Network installers need a 48-port Category 6 patch panel that takes one unit of a 19-inch rack. Building cables stay wired at the rear; office staff change RJ45 cords at the front, by finger. Installers wire the panel on a bench or drawn forward out of the rack, with their LSA punch-down tool. They must reach any port's terminals without unwiring another, and open the panel by hand.

The panel works in dry indoor rooms. Its metalwork must bond to the rack's M4 earth lead.

The maker produces network hardware, 20,000 of these a year. Its toolroom builds only moulds that open in a straight line, and assembly is bench work without skilled adjustment.

| Need | Target or limit |
|---|---|
| Rack, one unit | face 482.6 x 43.7 mm; M6 holes at 465.1 x 31.75 mm; 450 mm opening; 44.45 mm unit pitch |
| Depth from front | 115 mm at most |
| Mass | 1.8 kg at most |
| Finger room | ports at least 14 mm apart sideways, 17 mm in height |
| Jacks | IEC 60603-7; at least 0.98 N per contact; 750 matings |
| Plug push | 20 N |
| Wires | solid copper, 0.40 to 0.64 mm; insulation about 1 mm |
| Punch-down | 100 N on any terminal, no lasting bend in the panel |
| Cables | up to 6.5 mm thick; 50 N in all, without sagging into the next unit |
| Near-end crosstalk | 54 dB at 100 MHz, 46 dB at 250 MHz |
| Far-end crosstalk | 43 dB at 100 MHz |
| Electrical | 0.5 A per conductor; 750 V to metalwork |
| Factory cost | €45 |

The designer's answer:

**Forty-eight ports in one unit**

One row at 14 mm needs 672 mm, and the opening is 450. Three rows get 43.7 / 3 = 14.6 mm each, under the 17 asked. So there are two rows of 24. At a 15.88 mm pitch, 24 ports take 381 mm, which leaves room for steel between groups.

The punch-down blow sets the support under the boards. The cables set the stiffness of the rear: 50 N about 100 mm behind the face is 5 N·m at the ears.

**Reaching the lower terminals**

| Choice | Alternative | Why it loses |
|---|---|---|
| Level boards, jack and terminals on top | Upright boards, jacks in front, terminals behind | A 13.5 mm jack and a 17.4 mm terminal block overlap within a 19.7 mm row, so each covers the other's solder joints |
| Upper deck slides back | Lower terminals set behind a fixed upper deck | 24 upper cables would lie across them |
| Slide | Hinge | The jacks stand in closed windows and must first move straight back |
| Eight ports per housing and board | 48 single modules | 48 boards and housings to handle instead of six of each; the cost aim decides |
| Eight ports | 24 ports | 0.1% variation in shrinkage over 381 mm is 0.38 mm, more than half the 0.6 mm of play that a coated window gives in all |

From the bottom, the lower row stacks as flange 1.52, floor 1.21, nut 1.5, board 1.6 and jack 13.5: 19.33 mm. The deck pitch is floor 1.21, nut 1.5 and post 17: 19.71 mm. The upper jacks end at 39.04, below the top flange's inner face at 42.18.

Only 3.4 mm lies between the lower terminals and the shelf, so no tool fits there. Drawn back 60 mm, the upper deck's jacks begin 19 mm behind the lower terminal blocks, and its hems still hold 15 mm of rail.

**A sliding deck that seats on posts**

The tray's side walls fold outward into rails, and the shelf's edges curl round them. The rails lie 0.2 mm below the tops of six posts, so that with 0.07 mm of powder on each face the shelf still seats on the posts. Two captive thumb screws clamp it to the outer posts by hand. The front edge of the boards stops the deck against the face.

A 20 N push on the outermost upper plug goes almost wholly to the outer post beside it: 19.3 N x 17 mm on an M3 root (section modulus about 1.34 mm³) gives about 245 MPa. That is high for a brass stud, so it is a weak spot to be tested; steel posts must replace the brass unless its yield covers this and the tightening.

**Taking the tool's blow**

Each board lies on nine pressed dimples, beside and between its terminal blocks, and four screws hold it to nuts of the same 1.5 mm height. Solder tails stand 0.8 mm below the board, so 0.7 mm remains to steel, with 0.25 mm film between.

Floors of 2 mm would be stiff without ribs, but two floors and their folds cover about 86,000 mm²; the extra 0.79 mm adds 0.53 kg and breaks the mass limit. Floors of 1.21 mm with 3 mm beads and rear flanges stay inside it.

**Contacts at 1.02 mm pitch**

Eight springs slope at 16 degrees to meet the plug. Odd and even ones end in two rows 2.54 mm apart, and the even ones step 1.6 mm up to pass over the others. This lets each strip widen from 0.46 to 1.2 mm where it bends most. With the plug on the cavity floor, the long spring carries an estimated 1.37 N: 1.37 x 10.7 / (1.2 x 0.38² / 6) = about 510 MPa. The short one, at an estimated 1.95 N and 8.2 mm, reaches about 550 MPa, the low end of yield for spring-temper strip, so the strip must be ordered to a yield above that.

**Joints for thin and thick wire**

A forked blade stands at 45 degrees to the wire. Seen along the wire, its 0.40 mm slot in 0.46 mm strip has no clear opening: (0.40 - 0.46) x 0.707 is below zero. Even the thinnest wire must push the tines apart. Turned this way, a 3 mm blade takes 2.45 mm of the 3.8 mm way pitch and leaves room for plastic walls.

**Materials and processes**

| Piece | Material | Process and what it asks |
|---|---|---|
| Front frame | DC01, 1.52 mm | progressive die, powder; reliefs at bend ends |
| Tray, shelf | DC01, 1.21 mm | progressive dies, powder; same floor pattern, clinch holes masked |
| Boards | FR4, 1.6 mm | drilled, plated, etched, wave soldered; one pattern in all six places |
| Jack housing | PBT-GF30 V0 | moulded along the plug's way, heat staked; latch shoulders cored from behind |
| Contact insert | PA6 V0 | moulded; slots along the draw |
| Springs | phosphor bronze, gold on nickel | stamped and formed on a carrier; inner bends three thicknesses |
| Terminal housing | PC V0 | moulded, opening upward; draft |
| Terminal blade | phosphor bronze, tinned | progressive die; round slot end |
| Insulating sheet | PC V0 film | steel-rule die |

Clinch nuts, board screws, washers, hexagon posts, captive thumb screws, the M4 earth parts and the flexible earth lead are bought. Dry indoor rooms ask no more of the steel than powder and plating.

**Order of assembly**

1. Weld the tray to the frame and coat them; coat the shelf. Press in nuts, earth studs and screw retainers, then stick on the films.
2. Press springs into inserts, inserts into jack housings, and blades into terminal housings.
3. Stake each jack to its board, add eight terminal blocks and wave solder.
4. Screw three boards to each deck, with the lower jacks in their windows. Fit the posts.
5. Fasten the earth lead to the studs of shelf and tray. Slide the upper deck in, tuck the lead's slack beside the left wall and tighten the thumb screws.

The installer wires the lower deck first, pushes the upper one home and wires it on its posts. The upper deck is not to be punched while it hangs on 15 mm of rail.

**Check against the brief**

| Target | Verdict |
|---|---|
| Rack fit | Met: face 482.6 x 43.7; 448 mm over the tray's tabs, in 450; slots span the M6 holes at 465.1 x 31.75 |
| Depth | Met: 102 mm of 115 |
| Mass | Met by estimate: about 1.5 kg, of which steel is 1.06, against 1.8; to be weighed |
| Finger room | Met: 15.88 and 19.71 mm, for 14 and 17 |
| Contact force, 750 matings | To be tested; estimate 1.07 N at the lowest |
| Plug push 20 N | To be tested; an outer post may reach about 245 MPa; a staked peg 20 / 8.3 = 2.4 MPa even if it takes the whole push |
| Wires | To be tested; the thickest is estimated to set each tine by 0.03 mm |
| Punch-down 100 N | To be tested; a middle port may sink 1.3 mm, so its jack bears on the window edge; the floor's stress and the load on the jack are still to be worked out |
| Cable thickness | Met: 7.9 mm between the rear flanges, for 6.5 |
| Cable sag | To be tested; estimate 0.9 mm, and 1.52 + 0.375 - 0.29 = 1.6 is free under the tips of the posts' studs. Hung (7.2 - 6) / 2 = 0.6 mm low in its slots, the sagging panel has 0.1 left there and 0.4 under the floor, too little for cable ties: the tray's anchors must be pressed upward |
| Near-end crosstalk | Missed on estimate: 53.8 and 45.9 dB |
| Far-end crosstalk | Missed on estimate: 40 dB |
| 0.5 A | To be tested; 0.5 / (0.46 x 0.38) = 2.9 A/mm² in a spring |
| 750 V | To be tested; 0.7 mm to steel, with film between |
| Opening by hand, access | Met for the terminals: two thumb screws, and no port is unwired; new ties on the lower cables need the upper deck taken right off |
| Earth | Met: M4 stud on the tray; the shelf bonds through screws and posts, and loses that bond while it is drawn out on its coated rails. So a flexible lead, 150 mm long, joins the tray's stud to a second one under the shelf. The deck leaves its rails after 79 - 3.5 = 75.5 mm, with the studs about 84 mm apart, so the lead keeps the bond while the deck is drawn out, or off and laid close behind. The lead bends as the deck moves, and isn't drawn |
| €45 | Not costed; parts and labour must be priced before release; served by the eight-port groups, one board pattern and plain steel |

Crosstalk is the main open point: the boards are drawn without their tracks, whose compensation must be laid out, and trimmed on an analyser, before the panel is called Category 6. Rewiring in the rack also needs four rack screws undone and enough cable slack to draw the panel forward.

design.py (build123d, millimetres) builds the pieces and their assembly, and ends with product, the parts list, where each made piece names the folder of its shop programs. Its other words: bodies: what moves as one, the first standing still; joins: how the copies of a body hold; joints: a tree, each at 0 in the pose drawn; after: joints that move first; holds_by: the pair that keeps a setting, or hand, or load; flexible: thin and springy; stops: copies that meet at the end of a range; order: each copy with the way it comes from, and how far; show: about six seconds of the product at work; stands: false if it is held, hung or bolted down; mounted: what a wall, door or bench holds; set: formed after fitting; comes_out: pulls right out; carries: the load of its use; yearly: how many are made in a year; spec: the ratings, loads, sizes and flows of such a product; tools: tool points with their payload.

FILE: design.py
"""48-port Cat 6 patch panel, 1U: a steel frame and two stacked decks of three eight-port boards."""
from math import copysign, radians, tan

from build123d import *


DRAFT = 0.5
ON_FLOOR = (Align.CENTER, Align.CENTER, Align.MIN)
UPRIGHT = (Align.CENTER, Align.MIN)

# Layout of the ports
PORTS, PORT_PITCH = 8, 15.88
GANG_PITCH = 142
PORT_XS = [(i - (PORTS - 1) / 2) * PORT_PITCH for i in range(PORTS)]
WALL_XS = [(i - PORTS / 2) * PORT_PITCH for i in range(PORTS + 1)]
GANG_XS = [-GANG_PITCH, 0, GANG_PITCH]

# Front frame: EIA-310 19-inch panel, 1U
FACE_W, FACE_H, FACE_R = 482.6, 43.7, 3
RACK_X, RACK_Z = 465.1, 31.75
SLOT_L, SLOT_W, SLOT_INSET = 11.5, 7.2, 0.5  # for M6 rack screws
FRAME_T, BEND_R = 1.52, 0.8
FLANGE_L, TOP_FLANGE = 436, 8
BOTTOM_FLANGE = 18
RELIEF_W, RELIEF_DEPTH = 2.4, 3.2  # half a thickness past the bend
WINDOW_W, WINDOW_H, WINDOW_R = 127.8, 14.2, 0.3

# Shelf of the upper deck; the tray's floor is like it
SHELF_W, SHELF_R, DEPTH = 445, 8, 102
SHELF_T = 1.21
OUTER_R = BEND_R + SHELF_T
SHELF_FRONT, FLOOR_REAR = FRAME_T + OUTER_R, DEPTH - OUTER_R
ANCHORS, ANCHOR_FRONT, ANCHOR_REAR = 25, 72, 90
ANCHOR_W, ANCHOR_R = 13.4, 0.7
STEM_W, STEM_L, TEE_W, TEE_L = 5, 6, 9.4, 4
BEAD_W, BEAD_H, BEAD_R, BEAD_Y = 3, 3, 1, 65
MID_BEAD_L, END_BEAD_L, END_BEAD_X = 198, 94, 155
BEADS = [(-END_BEAD_X, END_BEAD_L), (0, MID_BEAD_L), (END_BEAD_X, END_BEAD_L)]
REAR_FLANGE_L, REAR_FLANGE_H, CORNER_R = 396, 6.5, 1
DIMPLE_D = 2.4
THUMB_X, THUMB_Y = 213, 86
CLINCH_HOLE, CLINCH_D, CLINCH_H, CLINCH_SHANK = 4.2, 6.3, 1.5, 0.9
HEM_R, HEM_LEG, NOTCH_W = 0.9, 3.4, 3  # an open hem wraps round each of the tray's rails
FLOOR_X = SHELF_W / 2 - HEM_R - SHELF_T

# Tray of the lower deck; each side wall is folded out as a rail, and rises to a tab that is welded to the face
WALL_X, WALL_FRONT, WALL_FRONT_H, WALL_R = 211, 11, 36, 3
RAIL_FRONT, RAIL_REAR, RAIL_PLAY = WALL_FRONT + RELIEF_W, 79, 0.2
RAIL_DROP = 0.2  # below the posts' tops: room for the coat, so that the shelf seats on the posts
TAB_W, TAB_BOTTOM = 13, 4
EARTH_Y, EARTH_Z = 68, 9
SHELF_EARTH_AT = (-204.5, 75)  # a stud under the shelf, for the flexible lead from the tray; it passes beside the post

# Fasteners
M3, M3_PITCH = 3, 0.5
THUMB_D, THUMB_H, RETAINER_D = 9, 8, 7
THUMB_L, KNURLS, KNURL_W, KNOB_SKIRT, KNOB_PLAY = 4.5, 24, 0.45, 5.5, 0.1
RETAINER_H, RETAINER_HOLE = 6.5, 5.5
POST_L, POST_AF, POST_STUD_L, POST_BORE_L, POST_LEAD, MID_POST_YS = 17, 5.5, 3, 8, 0.5, (24, 95)
SCREW_L, HEAD_D, HEAD_H, WASHER_D, WASHER_BORE, WASHER_T = 5, 5.6, 2.4, 7, 3.2, 0.5
M4, STUD_L, NUT_AF, NUT_H = 4, 10, 7, 3.2
TOOTHED_D, TOOTHED_BORE, TOOTHED_T, TEETH, TOOTH_GAP = 8, 4.3, 0.5, 8, 1.4

# Insulating sheet
FILM_T, FILM_FRONT, FILM_REAR, FILM_HOLE, FILM_DIMPLE_HOLE, FILM_R = 0.25, 4.5, 54, 9, 6, 2

# Board; its front edge stops the deck against the frame
BOARD_W, BOARD_REAR = 128, 60
BOARD_T, BOARD_FRONT, SCREW_Y = 1.6, 1.6, 46
SCREW_HOLE, PEG_HOLE, TAIL_HOLE, BLADE_HOLE = 3.6, 3.25, 0.9, 1

# Jack: IEC 60603-7 (RJ45), latch upward; y from its face, z from the board
JACK_W, JACK_H, JACK_LEAD = 127.2, 13.5, 0.5
JACK_D = 20.6
PLUG_W, PLUG_H, PLUG_FLOOR, PLUG_STOP = 11.9, 6.8, 2.7, 8.6
STEP_W, STEP_TOP, LATCH_W, LATCH_TOP, CATCH = 6.3, PLUG_FLOOR + 8.3, 4.06, PLUG_FLOOR + 9.8, 2.4
NOSE_FLOOR, NOSE_STOP = 6.6, 11.2
POCKET_X, POCKET_Z, POCKET_W, POCKET_H = 5.6, 11.1, 3.1, 1.6
CHANNEL_W, SILL_H, LIP_Z = 8.4, 0.9, 1.9  # the insert's nose shows between a sill and a lip
SILL_END, LIP_END, ROOM_W, ROOM_H, ROOM_FRONT = 2.8, 4, 9.4, 9.5, 9.8
CORE_W, CORE_H, CORE_WALL, CORE_FRONT, CORE_R = 2, 8, 1.3, 2.4, 0.5
PEG_D, PEG_L, PEG_LEAD, PEG_Y, STAKE_D, STAKE_H = 2.9, 5.2, 0.4, JACK_D / 2, 5.4, 0.9

# Jack springs: eight at 1.02, pin 1 on the right. Odd pins are short; even pins step up and arch over them.
# A latched plug's blade presses the ramp down 0.4, to a slope of 21 degrees, with 1.1 to 1.4 N
PINS, PIN_PITCH = 8, 1.02
PIN_XS = [((PINS - 1) / 2 - i) * PIN_PITCH for i in range(PINS)]
STRIP_T, SPRING_W, SPRING_R = 0.38, 0.46, 1.15
TOE_Y, HEEL_Y, KNEE_Y = 3.2, 4.5, 6.2
CONTACT_Y, CONTACT_Z, RAMP_SLOPE = 7.8, PLUG_FLOOR + 1, 16  # on the strip's middle line
JOGGLE_YS, JOGGLE_H = (9.2, 11.2), 1.6
WIDE_W, WIDEN_YS = 1.2, (10.2, 11.4)  # the strip widens behind the plug, where it bends most
BARB, BARB_ZS = 0.05, (0.6, 1.3)
SHORT_TAIL_Y, TAIL_ROWS, TAIL_L = 16, 2.54, BOARD_T + 0.8
LONG_TAIL_Y = SHORT_TAIL_Y + TAIL_ROWS
SHORT_PRELOAD, LONG_PRELOAD = 4, 9.5  # degrees that the top bend is more open before the toe goes under the lip

# Contact insert: the springs are stitched into it, and its ears are pressed into grooves of the housing
INSERT_W, INSERT_REAR, INSERT_BOTTOM, INSERT_TOP, INSERT_PLAY = 9.2, 20.4, 0.3, 1.85, 0.1
SLIT_W, SLIT_FRONT, SLIT_REAR = 0.56, SILL_END + INSERT_PLAY, 6.6
SEAT_W, SEAT_FRONT, EAR_GRIP, EAR_LEAD, BACK_T, BACK_TOP = 11.2, 14.6, 0.08, 0.4, 1, 9.2

# Terminal block: two rows of four ways, LSA punch-down, 22 to 26 AWG; the pairs come in between the rows
BLOCK_Y, BLOCK_L, BLOCK_H, ROW_PITCH, ROW_W = 32, 17.4, 12, 8.4, 5
WAY_PITCH, PAIR_PITCH = 3.8, 8.4
WAY_YS = [(pair * PAIR_PITCH + way * WAY_PITCH) / 2 for pair in (-1, 1) for way in (-1, 1)]
WAY_AT = [(row * ROW_PITCH / 2, y) for row in (-1, 1) for y in WAY_YS]
BLOCK_FLOOR, WELL, BLOCK_HOLE, BLOCK_R = 1.2, 2.55, 1, 0.5
WIRE_W, WIRE_FLOOR, WIRE_R, LEAD_W, LEAD_H = 0.8, 8, 0.3, 2.4, 1.5

# Terminal blade, at 45 degrees to the wire and crosswise to the next pair's
BLADE_W, BLADE_TIP_W, BLADE_TOP, BLADE_TAIL_W, BLADE_R, BLADE_ANGLE = 3, 2.2, 10.4, 0.65, 0.2, 45
BLADE_T, BLADE_BARB_W, BLADE_BARB_ZS = 0.46, 3.3, (2.2, 2.6)
FORK_W, FORK_MOUTH, FORK_LEAD, FORK_EYE_D, FORK_EYE_Z = 0.4, 1.5, 1, 0.8, 3  # the slot is no wider than the thinnest wire

# Places in the frame
DECK_PITCH = SHELF_T + CLINCH_H + POST_L
TRAY_Z, SHELF_Z = FRAME_T, FRAME_T + DECK_PITCH
FLOOR_ZS = [TRAY_Z + SHELF_T, SHELF_Z + SHELF_T]  # top faces
BOARD_ZS = [z + CLINCH_H + BOARD_T for z in FLOOR_ZS]  # top faces
WINDOW_AT = [(x, z + JACK_H / 2) for z in BOARD_ZS for x in GANG_XS]
SLOT_AT = [(x * (RACK_X / 2 - SLOT_INSET), (FACE_H + z * RACK_Z) / 2) for x in (-1, 1) for z in (-1, 1)]
PEG_AT = [(x, PEG_Y) for x in WALL_XS[1::2]]
SCREW_AT = [(x, SCREW_Y) for x in WALL_XS[1::2]]
CLINCH_AT = [(gang + x, y) for gang in GANG_XS for x, y in SCREW_AT]
DIMPLE_AT = [(gang + x, BLOCK_Y) for gang in GANG_XS for x in WALL_XS]
THUMB_AT = [(-THUMB_X, THUMB_Y), (THUMB_X, THUMB_Y)]
POST_AT = THUMB_AT + [(side * GANG_PITCH / 2, y) for y in MID_POST_YS for side in (-1, 1)]
FILM_X, FILM_HOLES_AT = DIMPLE_AT[-1][0], CLINCH_AT + [(x, y) for x, y in POST_AT if y < FILM_REAR]
ANCHOR_XS = [(i - (ANCHORS - 1) / 2) * PORT_PITCH for i in range(ANCHORS)]


def symmetric(*half):
    """An outline from its right half."""
    return [*half, *[(-x, *rest) for x, *rest in reversed(half)]]


def rounded(corners):
    """A face from corners (x, y) or (x, y, radius)."""
    with BuildSketch() as face:
        Polygon(*[corner[:2] for corner in corners], align=None)
        for x, y, *radius in corners:
            if radius:
                fillet(face.vertices().sort_by_distance((x, y))[0], *radius)
    return face.sketch


# A side wall's top edge up to its rail; the notches in the right halves of tray and shelf
RAIL_FOOT, WALL_MID = DECK_PITCH - RAIL_DROP - OUTER_R, WALL_X + SHELF_T / 2
WALL_TOP = [(WALL_FRONT, WALL_FRONT_H, WALL_R), *[(y, RAIL_FOOT - SHELF_T, CORNER_R) for y in (WALL_FRONT, RAIL_FRONT)]]
TRAY_NOTCH = [*[(WALL_X - OUTER_R, y, CORNER_R) for y in (RAIL_REAR, RAIL_REAR + RELIEF_W)],
              (FLOOR_X, RAIL_REAR + RELIEF_W, WALL_R)]
SHELF_NOTCH = [(WALL_MID - NOTCH_W / 2, SHELF_FRONT, CORNER_R), (WALL_MID - NOTCH_W / 2, RAIL_FRONT, CORNER_R),
               (WALL_MID + NOTCH_W / 2, RAIL_FRONT, CORNER_R), (WALL_MID + NOTCH_W / 2, SHELF_FRONT, CORNER_R)]

# The opening round one T-shaped tie anchor; a terminal blade and its fork
STEM_END, TEE_END = ANCHOR_FRONT + STEM_L, ANCHOR_FRONT + STEM_L + TEE_L
ANCHOR_OUTLINE = symmetric((TEE_W / 2, TEE_END), (TEE_W / 2, STEM_END), (STEM_W / 2, STEM_END),
                           (STEM_W / 2, ANCHOR_FRONT), (ANCHOR_W / 2, ANCHOR_FRONT), (ANCHOR_W / 2, ANCHOR_REAR))
BLADE_OUTLINE = symmetric((BLADE_TAIL_W / 2, -TAIL_L), (BLADE_TAIL_W / 2, BLOCK_FLOOR), (BLADE_W / 2, BLOCK_FLOOR),
                          (BLADE_BARB_W / 2, BLADE_BARB_ZS[0]), (BLADE_W / 2, BLADE_BARB_ZS[1]), (BLADE_TIP_W / 2, BLADE_TOP))
FORK_OUTLINE = symmetric((FORK_W / 2, FORK_EYE_Z), (FORK_W / 2, BLADE_TOP - FORK_LEAD), (FORK_MOUTH / 2, BLADE_TOP),
                         (FORK_MOUTH / 2, BLADE_TOP + BLADE_T))


def behind(y):
    """The upright plane y behind the face; its normal points to the front."""
    return Plane.XZ.offset(-y)


def make_front_frame():
    with BuildPart() as frame:
        with BuildSketch(Plane.YZ) as channel:
            Polygon((0, 0), (BOTTOM_FLANGE, 0), (BOTTOM_FLANGE, FRAME_T), (FRAME_T, FRAME_T),
                    (FRAME_T, FACE_H - FRAME_T), (TOP_FLANGE, FACE_H - FRAME_T), (TOP_FLANGE, FACE_H), (0, FACE_H),
                    align=None)
            fillet(channel.vertices().group_by(Axis.X)[1], BEND_R)
            fillet(channel.vertices().group_by(Axis.X)[0], BEND_R + FRAME_T)
        extrude(amount=FLANGE_L / 2, both=True)
        with BuildSketch(Plane.XZ):  # ears
            RectangleRounded(FACE_W, FACE_H, FACE_R, align=UPRIGHT)
            Rectangle(FLANGE_L, FACE_H, align=UPRIGHT, mode=Mode.SUBTRACT)
            with Locations((0, FACE_H / 2)), GridLocations(FLANGE_L + RELIEF_W, FACE_H, 2, 2):
                SlotOverall(2 * RELIEF_DEPTH, RELIEF_W, rotation=90, mode=Mode.SUBTRACT)
            with Locations(*SLOT_AT):
                SlotOverall(SLOT_L, SLOT_W, mode=Mode.SUBTRACT)
        extrude(amount=-FRAME_T)
        with BuildSketch(Plane.XZ), Locations(*WINDOW_AT):
            RectangleRounded(WINDOW_W, WINDOW_H, WINDOW_R)
        extrude(amount=-FRAME_T, mode=Mode.SUBTRACT)
    return frame.part


def flange(start, onward, upward, length, height):
    """A right-angled bend and its leg. It starts on the sheet's outer face, in the middle of its length."""
    with BuildPart() as bent:
        with BuildSketch(Plane(start, onward, Vector(onward).cross(Vector(upward)))):
            with BuildLine():
                bend = CenterArc((0, OUTER_R), BEND_R + SHELF_T / 2, -90, 90)
                PolarLine(bend @ 1, height - OUTER_R, 90)
            trace(line_width=SHELF_T)
        extrude(amount=length / 2, both=True)
        fillet([edge for edge in bent.faces().sort_by(Axis(start, upward))[-1].edges() if edge.length < height], CORNER_R)
    return bent.part


def deck_floor(edge, holes, hole_d, *folds):
    """What shelf and tray share: a floor with tie anchors, holes for the boards' clinch nuts, stiffening beads,
    and a dimple beside each terminal block, on which the board takes the punch-down tool's blow."""
    outline = rounded(symmetric(*edge, (FLOOR_X, FLOOR_REAR, SHELF_R)))
    opening = rounded([(x, y, ANCHOR_R) for x, y in ANCHOR_OUTLINE])
    with BuildPart() as floor:
        with BuildSketch():
            add(outline)
            with Locations(*[(x, 0) for x in ANCHOR_XS]):
                add(opening, mode=Mode.SUBTRACT)
            with Locations(*CLINCH_AT):
                Circle(CLINCH_HOLE / 2, mode=Mode.SUBTRACT)
            with Locations(*holes):
                Circle(hole_d / 2, mode=Mode.SUBTRACT)
        extrude(amount=SHELF_T, dir=(0, 0, 1))
        add(folds)
        for z, mode in ((SHELF_T, Mode.ADD), (0, Mode.SUBTRACT)):
            with BuildSketch(Plane.XY.offset(z)):
                for x, length in BEADS:
                    with Locations((x, BEAD_Y)):
                        RectangleRounded(length + 2 * BEAD_H, BEAD_W + 2 * BEAD_H, BEAD_R + BEAD_H)
            extrude(amount=BEAD_H, taper=45, mode=mode)
            with Locations(*[(x, y, z) for x, y in DIMPLE_AT]):
                Cone(DIMPLE_D / 2 + CLINCH_H, DIMPLE_D / 2, CLINCH_H, align=ON_FLOOR, mode=mode)
    return floor.part


def make_shelf():
    with BuildPart() as hems:
        with BuildSketch(behind(RAIL_REAR)):
            with BuildLine():
                curl = CenterArc((FLOOR_X, -HEM_R), HEM_R + SHELF_T / 2, 90, -180)
                PolarLine(curl @ 1, HEM_LEG, 180)
            trace(line_width=SHELF_T)
            mirror(about=Plane.YZ)
        extrude(amount=RAIL_REAR - SHELF_FRONT)
    rear = flange((0, FLOOR_REAR, SHELF_T), (0, 1, 0), (0, 0, -1), REAR_FLANGE_L, REAR_FLANGE_H)
    floor = deck_floor([*SHELF_NOTCH, (FLOOR_X, SHELF_FRONT)], THUMB_AT, RETAINER_HOLE, hems.part, rear)
    with BuildPart() as shelf:
        add(floor)
        with Locations(SHELF_EARTH_AT):  # for the earth stud
            Cylinder(M4 / 2, SHELF_T, align=ON_FLOOR, mode=Mode.SUBTRACT)
    return shelf.part


def make_tray():
    foot, outer = WALL_X - BEND_R, WALL_X + SHELF_T
    side = rounded([(SHELF_FRONT, 0), (RAIL_REAR, 0), (RAIL_REAR, RAIL_FOOT), (RAIL_FRONT, RAIL_FOOT), *WALL_TOP[::-1],
                    (SHELF_FRONT, WALL_FRONT_H)])
    wall = flange((foot, RAIL_REAR / 2, 0), (1, 0, 0), (0, 0, 1), RAIL_REAR, 2 * WALL_FRONT_H)
    rail = flange((WALL_X, (RAIL_FRONT + RAIL_REAR) / 2, RAIL_FOOT), (0, 0, 1), (1, 0, 0), RAIL_REAR - RAIL_FRONT,
                  FLOOR_X - RAIL_PLAY - WALL_X)
    tab = flange((WALL_X, SHELF_FRONT, (TAB_BOTTOM + WALL_FRONT_H) / 2), (0, -1, 0), (1, 0, 0), WALL_FRONT_H - TAB_BOTTOM, TAB_W)
    with BuildPart() as walls:
        with BuildSketch(Plane.YZ):
            add(side)
        extrude(amount=outer, both=True)
        add(wall, mode=Mode.INTERSECT)
        add([rail, tab])
        mirror(about=Plane.YZ)
        with BuildSketch(Plane.YZ), Locations((EARTH_Y, EARTH_Z)):  # for the earth stud, in the left wall
            Circle(M4 / 2)
        extrude(amount=-outer, mode=Mode.SUBTRACT)
    rear = flange((0, FLOOR_REAR, 0), (0, 1, 0), (0, 0, 1), REAR_FLANGE_L, REAR_FLANGE_H)
    return deck_floor([(foot, SHELF_FRONT), (foot, RAIL_REAR), *TRAY_NOTCH], POST_AT, CLINCH_HOLE, walls.part, rear)


def make_insulating_sheet():
    with BuildPart() as film:
        with BuildSketch():
            with Locations((0, FILM_FRONT)):
                RectangleRounded(2 * FILM_X, FILM_REAR - FILM_FRONT, FILM_R, align=UPRIGHT)
            with Locations(*FILM_HOLES_AT):
                Circle(FILM_HOLE / 2, mode=Mode.SUBTRACT)
            with Locations(*DIMPLE_AT):
                Circle(FILM_DIMPLE_HOLE / 2, mode=Mode.SUBTRACT)
        extrude(amount=FILM_T)
    return film.part


def tail_at(pin):
    """Where the tail of a port's pin (1 to 8) stands."""
    return PIN_XS[pin - 1], SHORT_TAIL_Y if pin % 2 else LONG_TAIL_Y


def make_board():
    with BuildPart() as board:
        with BuildSketch():
            with Locations((0, BOARD_FRONT)):
                Rectangle(BOARD_W, BOARD_REAR - BOARD_FRONT, align=UPRIGHT)
            with Locations(*SCREW_AT):
                Circle(SCREW_HOLE / 2, mode=Mode.SUBTRACT)
            with Locations(*PEG_AT):
                Circle(PEG_HOLE / 2, mode=Mode.SUBTRACT)
            with Locations(*[(x, 0) for x in PORT_XS]):
                with Locations(*[tail_at(pin + 1) for pin in range(PINS)]):
                    Circle(TAIL_HOLE / 2, mode=Mode.SUBTRACT)
                with Locations(*[(x, BLOCK_Y + y) for x, y in WAY_AT]):
                    Circle(BLADE_HOLE / 2, mode=Mode.SUBTRACT)
        extrude(amount=BOARD_T)
    return board.part


def front_cores():
    """The hollows of the jack housing that open to the front."""
    with BuildPart() as port:
        with BuildSketch(behind(PLUG_STOP)), Locations((0, PLUG_FLOOR)):  # the plug's body
            Rectangle(PLUG_W, PLUG_H, align=UPRIGHT)
        extrude(amount=PLUG_STOP, taper=-DRAFT)
        with BuildSketch(behind(NOSE_STOP)), Locations((0, NOSE_FLOOR)):  # its nose
            Rectangle(STEP_W, STEP_TOP - NOSE_FLOOR, align=UPRIGHT)
        extrude(amount=NOSE_STOP, taper=-DRAFT)
        with BuildSketch(behind(CATCH)), Locations((0, PLUG_FLOOR)):  # its latch, between the two shoulders
            Rectangle(LATCH_W, LATCH_TOP - PLUG_FLOOR, align=UPRIGHT)
        extrude(amount=CATCH)
        with BuildSketch(behind(SILL_END)), Locations((0, SILL_H)):  # the insert's nose
            Rectangle(CHANNEL_W, LIP_Z - SILL_H, align=UPRIGHT)
        extrude(amount=SILL_END)
        with BuildSketch(behind(0)), Locations((-POCKET_X, POCKET_Z), (POCKET_X, POCKET_Z)):  # blind pockets
            Rectangle(POCKET_W, POCKET_H)
        extrude(amount=-PLUG_STOP, taper=DRAFT)
    return [Pos(x, 0, 0) * port.part for x in PORT_XS]

def rear_cores():
    """The hollows of the jack housing that open to the rear."""
    with BuildPart() as port:
        with BuildSketch(behind(CATCH)), Locations((0, STEP_TOP)):  # room for the latch behind its shoulders
            Rectangle(STEP_W, LATCH_TOP - STEP_TOP, align=UPRIGHT)
        extrude(amount=CATCH - JACK_D, taper=-DRAFT)
        # Room for the insert and its springs, in steps from under the lip up to the latch's room
        for y, width, top in ((SILL_END, ROOM_W, LIP_Z), (LIP_END, ROOM_W, PLUG_FLOOR), (PLUG_STOP, CHANNEL_W, NOSE_FLOOR),
                              (ROOM_FRONT, ROOM_W, ROOM_H), (NOSE_STOP + CORE_WALL, CHANNEL_W, STEP_TOP)):
            with BuildSketch(behind(y)):
                Rectangle(width, top, align=UPRIGHT)
            extrude(amount=y - JACK_D, taper=-DRAFT)
        with BuildSketch(behind(SEAT_FRONT)), Locations((0, SILL_H)):  # grooves for the insert's ears
            Rectangle(SEAT_W, INSERT_TOP - SILL_H, align=UPRIGHT)
        extrude(amount=SEAT_FRONT - JACK_D)
    with BuildPart() as wall:  # coring between two ports, and at the ends
        with BuildSketch(behind(JACK_D)), Locations((0, CORE_WALL)):
            RectangleRounded(CORE_W, CORE_H, CORE_R, align=UPRIGHT)
        extrude(amount=JACK_D - CORE_FRONT, taper=DRAFT)
        with BuildSketch(behind(JACK_D)), Locations((0, INSERT_TOP + CORE_WALL)):
            RectangleRounded(PORT_PITCH - ROOM_W - 2 * CORE_WALL, JACK_H - INSERT_TOP - 2 * CORE_WALL, CORE_R, align=UPRIGHT)
        extrude(amount=JACK_D - ROOM_FRONT, taper=DRAFT)
    return [Pos(x, 0, 0) * port.part for x in PORT_XS] + [Pos(x, 0, 0) * wall.part for x in WALL_XS]

def make_jack_housing(staked=True):
    """Its pegs are moulded long and loose; heat staking swells them in their holes and heads them under the board."""
    hollows = front_cores() + rear_cores()
    with BuildPart() as jack:
        with BuildSketch(behind(PEG_Y)):
            Rectangle(JACK_W, JACK_H, align=UPRIGHT)
        extrude(amount=JACK_D / 2, both=True, taper=DRAFT)
        chamfer(jack.faces().sort_by(Axis.Y)[0].edges(), JACK_LEAD)  # leads it into its window
        if staked:
            with Locations(*[(x, y, -BOARD_T - STAKE_H) for x, y in PEG_AT]):
                Cylinder(STAKE_D / 2, STAKE_H, align=ON_FLOOR)
                Cylinder(PEG_HOLE / 2, STAKE_H + BOARD_T + CORE_WALL / 2, align=ON_FLOOR)
        else:
            with Locations(*[(x, y, -PEG_L) for x, y in PEG_AT]):
                Cylinder(PEG_D / 2, PEG_L + CORE_WALL / 2, align=ON_FLOOR)
        chamfer(jack.edges().filter_by(GeomType.CIRCLE).group_by(Axis.Z)[0], PEG_LEAD)
        add(hollows, mode=Mode.SUBTRACT)
    return jack.part


def make_contact_insert():
    """It lies in its port's coordinates. Its nose shuts the jack's front under the lip, and its back wall the rear."""
    with BuildPart() as insert:
        with BuildSketch(Plane.XY.offset(INSERT_BOTTOM)), Locations((0, SLIT_FRONT)):
            Rectangle(INSERT_W, INSERT_REAR - SLIT_FRONT, align=UPRIGHT)
        extrude(amount=INSERT_TOP - INSERT_BOTTOM)
        with BuildSketch(Plane.XY.offset(SILL_H)) as plan:
            with Locations((0, SEAT_FRONT)):  # ears
                Rectangle(SEAT_W + EAR_GRIP, INSERT_REAR - SEAT_FRONT, align=UPRIGHT)
            chamfer(plan.vertices().group_by(Axis.Y)[0], EAR_LEAD)
            with Locations((0, INSERT_PLAY)):  # nose
                Rectangle(CHANNEL_W - INSERT_PLAY, SILL_END, align=UPRIGHT)
        extrude(amount=INSERT_TOP - SILL_H)
        with BuildSketch(Plane.XY.offset(INSERT_TOP)), Locations((0, INSERT_REAR - BACK_T)):
            Rectangle(INSERT_W, BACK_T, align=UPRIGHT)
        extrude(amount=BACK_TOP - INSERT_TOP, taper=DRAFT)
        with BuildSketch():  # each spring has a slot for its barbs and a slit for its toe
            with Locations(*[tail_at(pin + 1) for pin in range(PINS)]):
                Rectangle(WIDE_W, STRIP_T)
            with Locations(*[(x, SLIT_FRONT) for x in PIN_XS]):
                Rectangle(SLIT_W, SLIT_REAR - SLIT_FRONT, align=UPRIGHT)
        extrude(amount=INSERT_TOP, mode=Mode.SUBTRACT)
    return insert.part


def spring_corners(tail_y, joggle):
    """The corners (y, z) of a spring's middle line, from its tail up over the top, down the ramp, to its toe."""
    def ramp(y, lift=0):
        return y, CONTACT_Z + (y - CONTACT_Y) * tan(radians(RAMP_SLOPE)) + lift

    step = [ramp(JOGGLE_YS[1], joggle), ramp(JOGGLE_YS[0])] if joggle else []
    return [(tail_y, -TAIL_L), ramp(tail_y, joggle), *step, ramp(KNEE_Y), *[(y, LIP_Z - STRIP_T / 2) for y in (HEEL_Y, TOE_Y)]]


def jack_spring(tail_y, joggle):
    """A cantilever that stands in the insert; its toe presses up against the housing's lip until a plug comes."""
    with BuildPart() as spring:
        with BuildSketch(Plane.YZ):
            with BuildLine():
                FilletPolyline(*spring_corners(tail_y, joggle), radius=SPRING_R + STRIP_T / 2)
            trace(line_width=STRIP_T)
        extrude(amount=WIDE_W / 2, both=True)
        with BuildSketch():  # narrow for the plug's slots
            Polygon(*symmetric((SPRING_W / 2, 0), (SPRING_W / 2, WIDEN_YS[0]), (WIDE_W / 2, WIDEN_YS[1]), (WIDE_W / 2, JACK_D)),
                    align=None)
        extrude(amount=JACK_H, both=True, mode=Mode.INTERSECT)
        with BuildSketch(behind(tail_y)):  # the solder tail
            Polygon(*symmetric((WIDE_W / 2, -TAIL_L), (WIDE_W / 2, INSERT_BOTTOM)), align=None)
            Polygon(*symmetric((SPRING_W / 2, -TAIL_L), (SPRING_W / 2, INSERT_BOTTOM)), align=None, mode=Mode.SUBTRACT)
        extrude(amount=STRIP_T, both=True, mode=Mode.SUBTRACT)
        with BuildSketch(behind(tail_y)):  # barbs
            Polygon(*symmetric((WIDE_W / 2, BARB_ZS[0]), (WIDE_W / 2 + BARB, BARB_ZS[1])), align=None)
        extrude(amount=STRIP_T / 2, both=True)
    return spring.part


def make_short_spring():
    return jack_spring(SHORT_TAIL_Y, 0)


def make_long_spring():
    return jack_spring(LONG_TAIL_Y, JOGGLE_H)


def make_terminal_housing():
    width, rise = ROW_PITCH + ROW_W, BLOCK_H - BLOCK_FLOOR
    throat = WIRE_W / 2 + (BLOCK_H - LEAD_H - WIRE_FLOOR) * tan(radians(DRAFT))
    with BuildPart() as block:
        with BuildSketch():
            RectangleRounded(width, BLOCK_L, BLOCK_R)
        extrude(amount=BLOCK_H, taper=DRAFT)
        with BuildSketch(Plane.XZ) as channel, Locations((0, BLOCK_FLOOR)):
            Trapezoid(ROW_PITCH - ROW_W, rise, 90 + DRAFT, align=UPRIGHT)
            fillet(channel.vertices().group_by(Axis.Y)[0], BLOCK_R)
        extrude(amount=BLOCK_L / 2, both=True, mode=Mode.SUBTRACT)
        with BuildSketch(Plane.XY.offset(BLOCK_FLOOR)), Locations(*WAY_AT):  # a blade stands cornerwise in each well
            Rectangle(WELL, WELL)
        extrude(amount=rise, taper=-DRAFT, mode=Mode.SUBTRACT)
        with BuildSketch(Plane.YZ) as slots:  # they grip the wires' insulation
            with Locations(*[(y, 0) for y in WAY_YS]):
                Polygon(*symmetric((WIRE_W / 2, WIRE_FLOOR), (throat, BLOCK_H - LEAD_H), (LEAD_W / 2, BLOCK_H)), align=None)
            fillet(slots.vertices().group_by(Axis.Y)[0], WIRE_R)
        extrude(amount=width / 2, both=True, mode=Mode.SUBTRACT)
        with Locations(*WAY_AT):
            Cylinder(BLOCK_HOLE / 2, BLOCK_FLOOR, align=ON_FLOOR, mode=Mode.SUBTRACT)
    return block.part


def make_terminal_blade():
    """A fork whose V mouth cuts the insulation. Its barbs bite into two corners of its well; its tines have room to spread."""
    with BuildPart() as blade:
        with BuildSketch(Plane.XZ) as outline:
            Polygon(*BLADE_OUTLINE, align=None)
            fillet(outline.vertices(), BLADE_R)
            Polygon(*FORK_OUTLINE, align=None, mode=Mode.SUBTRACT)
            with Locations((0, FORK_EYE_Z)):
                Circle(FORK_EYE_D / 2, mode=Mode.SUBTRACT)
        extrude(amount=BLADE_T / 2, both=True)
    return blade.part


def make_board_screw():
    with BuildPart() as screw:  # ISO 7045
        Cylinder(HEAD_D / 2, HEAD_H, align=ON_FLOOR)
        fillet(screw.edges().sort_by(Axis.Z)[-1], HEAD_H / 2)
        with BuildSketch(Plane.XY.offset(HEAD_H)), PolarLocations(0, 2, angular_range=180):
            Rectangle(M3, M3 / 4)
        extrude(amount=-HEAD_H / 2, mode=Mode.SUBTRACT)
        with Locations((0, 0, -SCREW_L)):
            Cylinder(M3 / 2, SCREW_L, align=ON_FLOOR)
    return screw.part


def make_clinch_nut():
    with BuildPart() as nut:
        Cylinder(CLINCH_D / 2, CLINCH_H, align=ON_FLOOR)
        with Locations((0, 0, -CLINCH_SHANK)):
            Cylinder(CLINCH_HOLE / 2, CLINCH_SHANK, align=ON_FLOOR)
        Hole(M3 / 2)
    return nut.part


def make_washer():
    with BuildPart() as washer:  # ISO 7089
        Cylinder(WASHER_D / 2, WASHER_T, align=ON_FLOOR)
        Hole(WASHER_BORE / 2)
    return washer.part


def make_post():
    with BuildPart() as post:  # hexagon spacer, male and female
        with BuildSketch():
            RegularPolygon(POST_AF / 2, 6, major_radius=False)
        extrude(amount=POST_L)
        top_r = POST_AF / 2 - POST_LEAD
        Cone(top_r + POST_L, top_r, POST_L, align=ON_FLOOR, mode=Mode.INTERSECT)
        with Locations((0, 0, -POST_STUD_L)):
            Cylinder(M3 / 2, POST_STUD_L, align=ON_FLOOR)
        with Locations((0, 0, POST_L)):
            Hole(M3 / 2, POST_BORE_L)
    return post.part


def make_screw_retainer():
    """The fixed part of the captive thumb screw; its spring and its stop are inside.
    Its shank ends flush with the shelf's underside, and seats on the post."""
    with BuildPart() as retainer:
        Cylinder(RETAINER_D / 2, RETAINER_H, align=ON_FLOOR)
        with Locations((0, 0, -SHELF_T)):
            Cylinder(RETAINER_HOLE / 2, SHELF_T, align=ON_FLOOR)
        Hole((M3 + KNOB_PLAY) / 2)
    return retainer.part


def make_thumb_screw():
    skirt_z, tip_z = RETAINER_H - KNOB_SKIRT, -SHELF_T - THUMB_L
    with BuildPart() as screw:
        with BuildSketch(Plane.XY.offset(skirt_z)):
            Circle(THUMB_D / 2)
            with PolarLocations(THUMB_D / 2, KNURLS):  # straight knurl
                Rectangle(KNURL_W, KNURL_W, rotation=45, mode=Mode.SUBTRACT)
        extrude(amount=THUMB_H - skirt_z)
        Cylinder((RETAINER_D + KNOB_PLAY) / 2, RETAINER_H, align=ON_FLOOR, mode=Mode.SUBTRACT)
        with Locations((0, 0, tip_z)):
            Cylinder(M3 / 2, RETAINER_H - tip_z, align=ON_FLOOR)
    return screw.part


def make_earth_stud():
    with BuildPart() as stud:
        Cylinder(M4 / 2, STUD_L, align=ON_FLOOR)
    return stud.part


def make_toothed_washer():
    with BuildPart() as washer:  # DIN 6797 A, pressed flat
        with BuildSketch():
            Circle(TOOTHED_D / 2)
            Circle(TOOTHED_BORE / 2, mode=Mode.SUBTRACT)
            with PolarLocations(TOOTHED_D / 2, TEETH):
                Rectangle(TOOTH_GAP, TOOTH_GAP, mode=Mode.SUBTRACT)
        extrude(amount=TOOTHED_T)
    return washer.part


def make_earth_nut():
    with BuildPart() as nut:  # ISO 4032
        with BuildSketch():
            RegularPolygon(NUT_AF / 2, 6, major_radius=False)
        extrude(amount=NUT_H)
        Hole(M4 / 2)
    return nut.part


if __name__ == "__main__":
    film, board, jack = make_insulating_sheet(), make_board(), make_jack_housing()
    insert, short_spring, long_spring = make_contact_insert(), make_short_spring(), make_long_spring()
    block, blade = make_terminal_housing(), make_terminal_blade()
    screw, washer, clinch = make_board_screw(), make_washer(), make_clinch_nut()
    post, retainer, thumb = make_post(), make_screw_retainer(), make_thumb_screw()
    stud, toothed, nut = make_earth_stud(), make_toothed_washer(), make_earth_nut()
    earths = [Pos(-WALL_X, EARTH_Y, TRAY_Z + EARTH_Z) * Rot(0, -90, 0),
              Pos(*SHELF_EARTH_AT, FLOOR_ZS[1]) * Rot(180, 0, 0)]
    gangs = [Pos(x, 0, z) for z in BOARD_ZS for x in GANG_XS]
    ports = [gang * Pos(x, 0, 0) for gang in gangs for x in PORT_XS]
    ways = [Pos(x, BLOCK_Y + y, 0) * Rot(0, 0, copysign(BLADE_ANGLE, x * y)) for x, y in WAY_AT]
    assembly = Compound(children=[
        Location((0, 0, 0)) * make_front_frame(),  # Front frame-1
        Pos(0, 0, TRAY_Z) * make_tray(),  # Tray-1
        Pos(0, 0, SHELF_Z) * make_shelf(),  # Shelf-1
        *[Pos(0, 0, z) * film for z in FLOOR_ZS],  # Insulating sheet
        *[gang * Pos(0, 0, -BOARD_T) * board for gang in gangs],  # Board
        *[gang * jack for gang in gangs],  # Jack housing
        *[port * insert for port in ports],  # Contact insert
        *[port * Pos(x, 0, 0) * short_spring for port in ports for x in PIN_XS[0::2]],  # Short spring
        *[port * Pos(x, 0, 0) * long_spring for port in ports for x in PIN_XS[1::2]],  # Long spring
        *[port * Pos(0, BLOCK_Y, 0) * block for port in ports],  # Terminal housing
        *[port * way * blade for port in ports for way in ways],  # Terminal blade
        *[Pos(x, y, z) * clinch for z in FLOOR_ZS for x, y in CLINCH_AT],  # Clinch nut
        *[Pos(x, y, FLOOR_ZS[0]) * clinch for x, y in POST_AT],  # Clinch nut
        *[Pos(x, y, z) * washer for z in BOARD_ZS for x, y in CLINCH_AT],  # Washer
        *[Pos(x, y, z + WASHER_T) * screw for z in BOARD_ZS for x, y in CLINCH_AT],  # Board screw
        *[Pos(x, y, SHELF_Z - POST_L) * post for x, y in POST_AT],  # Post
        *[Pos(x, y, FLOOR_ZS[1]) * retainer for x, y in THUMB_AT],  # Screw retainer
        *[Pos(x, y, FLOOR_ZS[1]) * thumb for x, y in THUMB_AT],  # Thumb screw
        *[earth * stud for earth in earths],  # Earth stud
        *[earth * Pos(0, 0, SHELF_T) * toothed for earth in earths],  # Toothed washer
        *[earth * Pos(0, 0, SHELF_T + TOOTHED_T) * nut for earth in earths],  # Earth nut
    ])


def copies(piece, each, *units):
    """The names of a piece's copies in the given units (ports, boards or decks, from 0), which have so many each."""
    return [f"{piece}-{unit * each + i + 1}" for unit in units for i in range(each)]


def springs(each, *units):
    return copies("Short spring", each // 2, *units) + copies("Long spring", each // 2, *units)


def put(names, way, travel):
    return {"put": names, "from": way, "travel": travel}


def thread(male, z0, z1):
    return {"male": male, "d": M3, "pitch": M3_PITCH, "from": [0, 0, z0], "to": [0, 0, z1]}


UP, DOWN, FRONT, REAR, LEFT, RIGHT = [0, 0, 1], [0, 0, -1], [0, -1, 0], [0, 1, 0], [-1, 0, 0], [1, 0, 0]
LOWER, UPPER = (0, 1, 2), (3, 4, 5)
LINES = PORTS * PINS  # conductors on one board
UNSCREW = 360 * (THUMB_L + M3_PITCH) / M3_PITCH
DRAW_OUT = 60
ALL_PORTS = range(len(LOWER + UPPER) * PORTS)
THUMB_SCREWS, RETAINERS = copies("Thumb screw", len(THUMB_AT), 0), copies("Screw retainer", len(THUMB_AT), 0)
CAPTIVE_SCREW = {"bought": "captive panel screw M3, self-clinching, flush in 1.2 sheet, spring-loaded, with a knurled knob",
                 "material": "steel", "finish": "nickel"}
FLOORS = ["Tray-1", "Shelf-1"]
CLINCH_NUTS = [copies("Clinch nut", len(CLINCH_AT), deck) for deck in (0, 1)]
CLINCH_NUTS[0] += [f"Clinch nut-{2 * len(CLINCH_AT) + i + 1}" for i in range(len(POST_AT))]


def port_steps(n):
    """Port n: its springs are stitched into their insert, and its blades into their housing."""
    return [{"group": f"contacts {n + 1}", "steps": [{"put": copies("Contact insert", 1, n)}, put(springs(PINS, n), UP, 12)]},
            {"group": f"block {n + 1}", "steps": [{"put": copies("Terminal housing", 1, n)},
                                                  put(copies("Terminal blade", PINS, n), UP, 15)]}]


def board_steps(n):
    """Board n: the jack is loaded and staked on, the blocks are set, and all is wave soldered."""
    ports = ALL_PORTS[n * PORTS:(n + 1) * PORTS]
    return [{"group": f"jack {n + 1}", "steps": [
                {"put": copies("Jack housing", 1, n)},
                put([f"@contacts {port + 1}" for port in ports], REAR, 22)]},
            {"group": f"board {n + 1}", "steps": [
                {"put": copies("Board", 1, n)},
                put([f"@jack {n + 1}"], UP, 8),
                put([f"@block {port + 1}" for port in ports], UP, 5)]}]


def screw_steps(boards, travel):
    return [put(copies(piece, len(SCREW_AT), *boards), UP, travel) for piece in ("Washer", "Board screw")]


product = {
    "name": "48-port Cat 6 patch panel, 1U",
    "yearly": 20000,
    "pieces": {
        "Front frame": {"folder": "front_frame", "material": "steel DC01", "finish": "#38383a paint"},
        "Tray": {"folder": "tray", "material": "steel DC01", "finish": "#38383a paint"},
        "Shelf": {"folder": "shelf", "material": "steel DC01", "finish": "#38383a paint"},
        "Insulating sheet": {"folder": "insulating_sheet", "material": "PC V0", "finish": "black plastic"},
        "Board": {"folder": "board", "material": "FR4", "finish": "#1d6a45 plastic"},
        "Jack housing": {"folder": "jack_housing", "material": "PBT-GF30 V0", "finish": "#262628 plastic", "set": True},
        "Contact insert": {"folder": "contact_insert", "material": "PA6 V0", "finish": "#6e6766 plastic"},
        "Short spring": {"folder": "short_spring", "material": "phosphor bronze", "finish": "gold", "flexible": True},
        "Long spring": {"folder": "long_spring", "material": "phosphor bronze", "finish": "gold", "flexible": True},
        "Terminal housing": {"folder": "terminal_housing", "material": "PC V0", "finish": "white plastic"},
        "Terminal blade": {"folder": "terminal_blade", "material": "phosphor bronze", "finish": "tin"},
        "Clinch nut": {"bought": "CLINCH M3"},
        "Board screw": {"bought": "ISO7045 M3x5"},
        "Washer": {"bought": "ISO7089 M3"},
        "Post": {"bought": "hexagon spacer M3 x 17, male and female, stud 3 long with a locking patch",
                 "material": "brass", "finish": "nickel", "grams": 3.5,
                 "threads": [thread(True, 0, -POST_STUD_L), thread(False, POST_L, POST_L - POST_BORE_L)]},
        "Screw retainer": {**CAPTIVE_SCREW, "grams": 1.6},
        "Thumb screw": {**CAPTIVE_SCREW, "grams": 2.4, "threads": [thread(True, 0, -SHELF_T - THUMB_L)]},
        "Earth stud": {"bought": "STUD M4x10"},
        "Toothed washer": {"bought": "toothed lock washer DIN 6797 A4.3", "material": "spring steel", "finish": "zinc steel",
                           "grams": 0.1},
        "Earth nut": {"bought": "ISO4032 M4"},
    },
    "bodies": {
        "frame": ["Front frame-1"],
        "upper deck": ["Shelf-1", "Insulating sheet-2", "Earth stud-2", "Toothed washer-2", "Earth nut-2",
                       *RETAINERS, *springs(LINES, *UPPER), *[
            name for piece, each in (("Board", 1), ("Jack housing", 1), ("Contact insert", PORTS),
                                     ("Terminal housing", PORTS), ("Terminal blade", LINES),
                                     ("Clinch nut", len(SCREW_AT)), ("Washer", len(SCREW_AT)),
                                     ("Board screw", len(SCREW_AT)))
            for name in copies(piece, each, *UPPER)]],
        "left screw": ["Thumb screw-1"],
        "right screw": ["Thumb screw-2"],
    },
    "joins": [
        ["Tray-1", "Front frame-1", "weld"],  # spot welds: two on each tab, ten along the bottom flange
        *[[name, FLOORS[deck], "press"] for deck in (0, 1) for name in CLINCH_NUTS[deck]],  # self-clinching
        # Stud, nuts and retainers bite into bare steel: the shelf is earthed through its screws, the posts and the tray
        ["Earth stud-1", "Tray-1", "press"],
        ["Earth stud-2", "Shelf-1", "press"],  # its flexible lead, not drawn, keeps the bond while the deck is out
        *[[name, "Shelf-1", "press"] for name in RETAINERS],
        *[[name, f"Contact insert-{n + 1}", "press"] for n in ALL_PORTS for name in springs(PINS, n)],
        *[[f"Contact insert-{n + 1}", f"Jack housing-{n // PORTS + 1}", "press"] for n in ALL_PORTS],
        *[[name, f"Terminal housing-{n + 1}", "press"] for n in ALL_PORTS for name in copies("Terminal blade", PINS, n)],
        *[[f"Insulating sheet-{deck + 1}", FLOORS[deck], "glue"] for deck in (0, 1)],  # self-adhesive
        *[[f"Jack housing-{n + 1}", f"Board-{n + 1}", "stake"] for n in LOWER + UPPER],
        *[[name, f"Board-{n + 1}", "solder"] for n in LOWER + UPPER
          for name in springs(LINES, n) + copies("Terminal blade", LINES, n)],
    ],
    "joints": [
        # Drawn out so far, the deck uncovers the lower terminals and still hangs on its rails; further on it comes off
        {"name": "deck", "type": "slide", "on": "frame", "moves": "upper deck", "at": [0, 0, SHELF_Z], "axis": REAR,
         "range": [0, DRAW_OUT], "comes_out": True, "holds_by": ["Thumb screw-1", "Post-1"],
         "after": {"left thumb screw": UNSCREW, "right thumb screw": UNSCREW}},
        # The thumb screws are captive: out of their posts, they stay in their retainers and ride with the deck
        *[{"name": f"{side} thumb screw", "type": "screw", "on": "upper deck", "moves": f"{side} screw",
           "at": [x, y, SHELF_Z], "axis": UP, "pitch": M3_PITCH, "range": [0, UNSCREW]}
          for side, (x, y) in zip(("left", "right"), THUMB_AT)],
    ],

    "stops": [{"joint": "deck", "at": 0, "between": ["Board-5", "Front frame-1"]}],
    "order": [
        *[step for n in ALL_PORTS for step in port_steps(n)],
        *[step for n in LOWER + UPPER for step in board_steps(n)],
        {"group": "upper deck", "steps": [
            {"put": ["Shelf-1"]},
            put(CLINCH_NUTS[1], UP, 5),
            put(["Earth stud-2"], UP, 12),
            put(["Toothed washer-2"], DOWN, 12),
            put(["Earth nut-2"], DOWN, 12),
            put(RETAINERS, UP, 10),
            put(["Insulating sheet-2"], UP, 5),
            *[put([f"@board {n + 1}"], UP, 10) for n in UPPER],
            *screw_steps(UPPER, 22)]},
        {"put": ["Front frame-1"]},
        put(["Tray-1"], REAR, 25),  # welded, then coated as one
        put(CLINCH_NUTS[0], UP, 45),
        put(["Earth stud-1"], RIGHT, 12),
        put(["Toothed washer-1"], LEFT, 12),
        put(["Earth nut-1"], LEFT, 12),
        {"put": ["Insulating sheet-1"], "path": [[0, 0, 3], [0, 7, 0], [0, 0, 42]]},
        *[{"put": [f"@board {n + 1}"], "path": [[0, 2, 0], [0, 0, 5], [0, 7, 0], [0, 0, 40]]} for n in LOWER],
        *screw_steps(LOWER, 45),
        put(copies("Post", len(POST_AT), 0), UP, 45),
        put(["@upper deck"], REAR, 105),
        put(THUMB_SCREWS, UP, 15),  # they ride in drawn up in their retainers, and are then driven home
    ],
    "show": [
        {"move": {"left thumb screw": UNSCREW, "right thumb screw": UNSCREW}, "seconds": 1.2},
        {"move": {"deck": DRAW_OUT}, "seconds": 1.8},
        {"move": {"deck": 0}, "seconds": 1.8},
        {"move": {"left thumb screw": 0, "right thumb screw": 0}, "seconds": 1.2},
    ],
    "carries": [{"on": FLOORS, "newtons": 50}],  # the weight of 48 cables
    "stands": False,
    "mounted": ["Front frame-1"],
    "spec": {
        "size": [FACE_W, DEPTH, FACE_H], "grams": 1510, "watts": 0,
        "mates": [["Front frame-1", "rack 19 1U"], ["Jack housing-1", "RJ45 jack"]],
        "swap": {"pull": FRONT, "grip": "Front frame-1", "tools": True},
        "loads": [{"on": "Jack housing-5", "newtons": 20, "way": REAR},  # a plug goes in
                  *[{"on": f"Terminal housing-{n}", "newtons": 100, "way": DOWN} for n in (12, 48)]],  # a wire is punched down
        "amps": {"Short spring-1": 0.5, "Long spring-1": 0.5, "Terminal blade-1": 0.5},  # power over Ethernet
    },
}
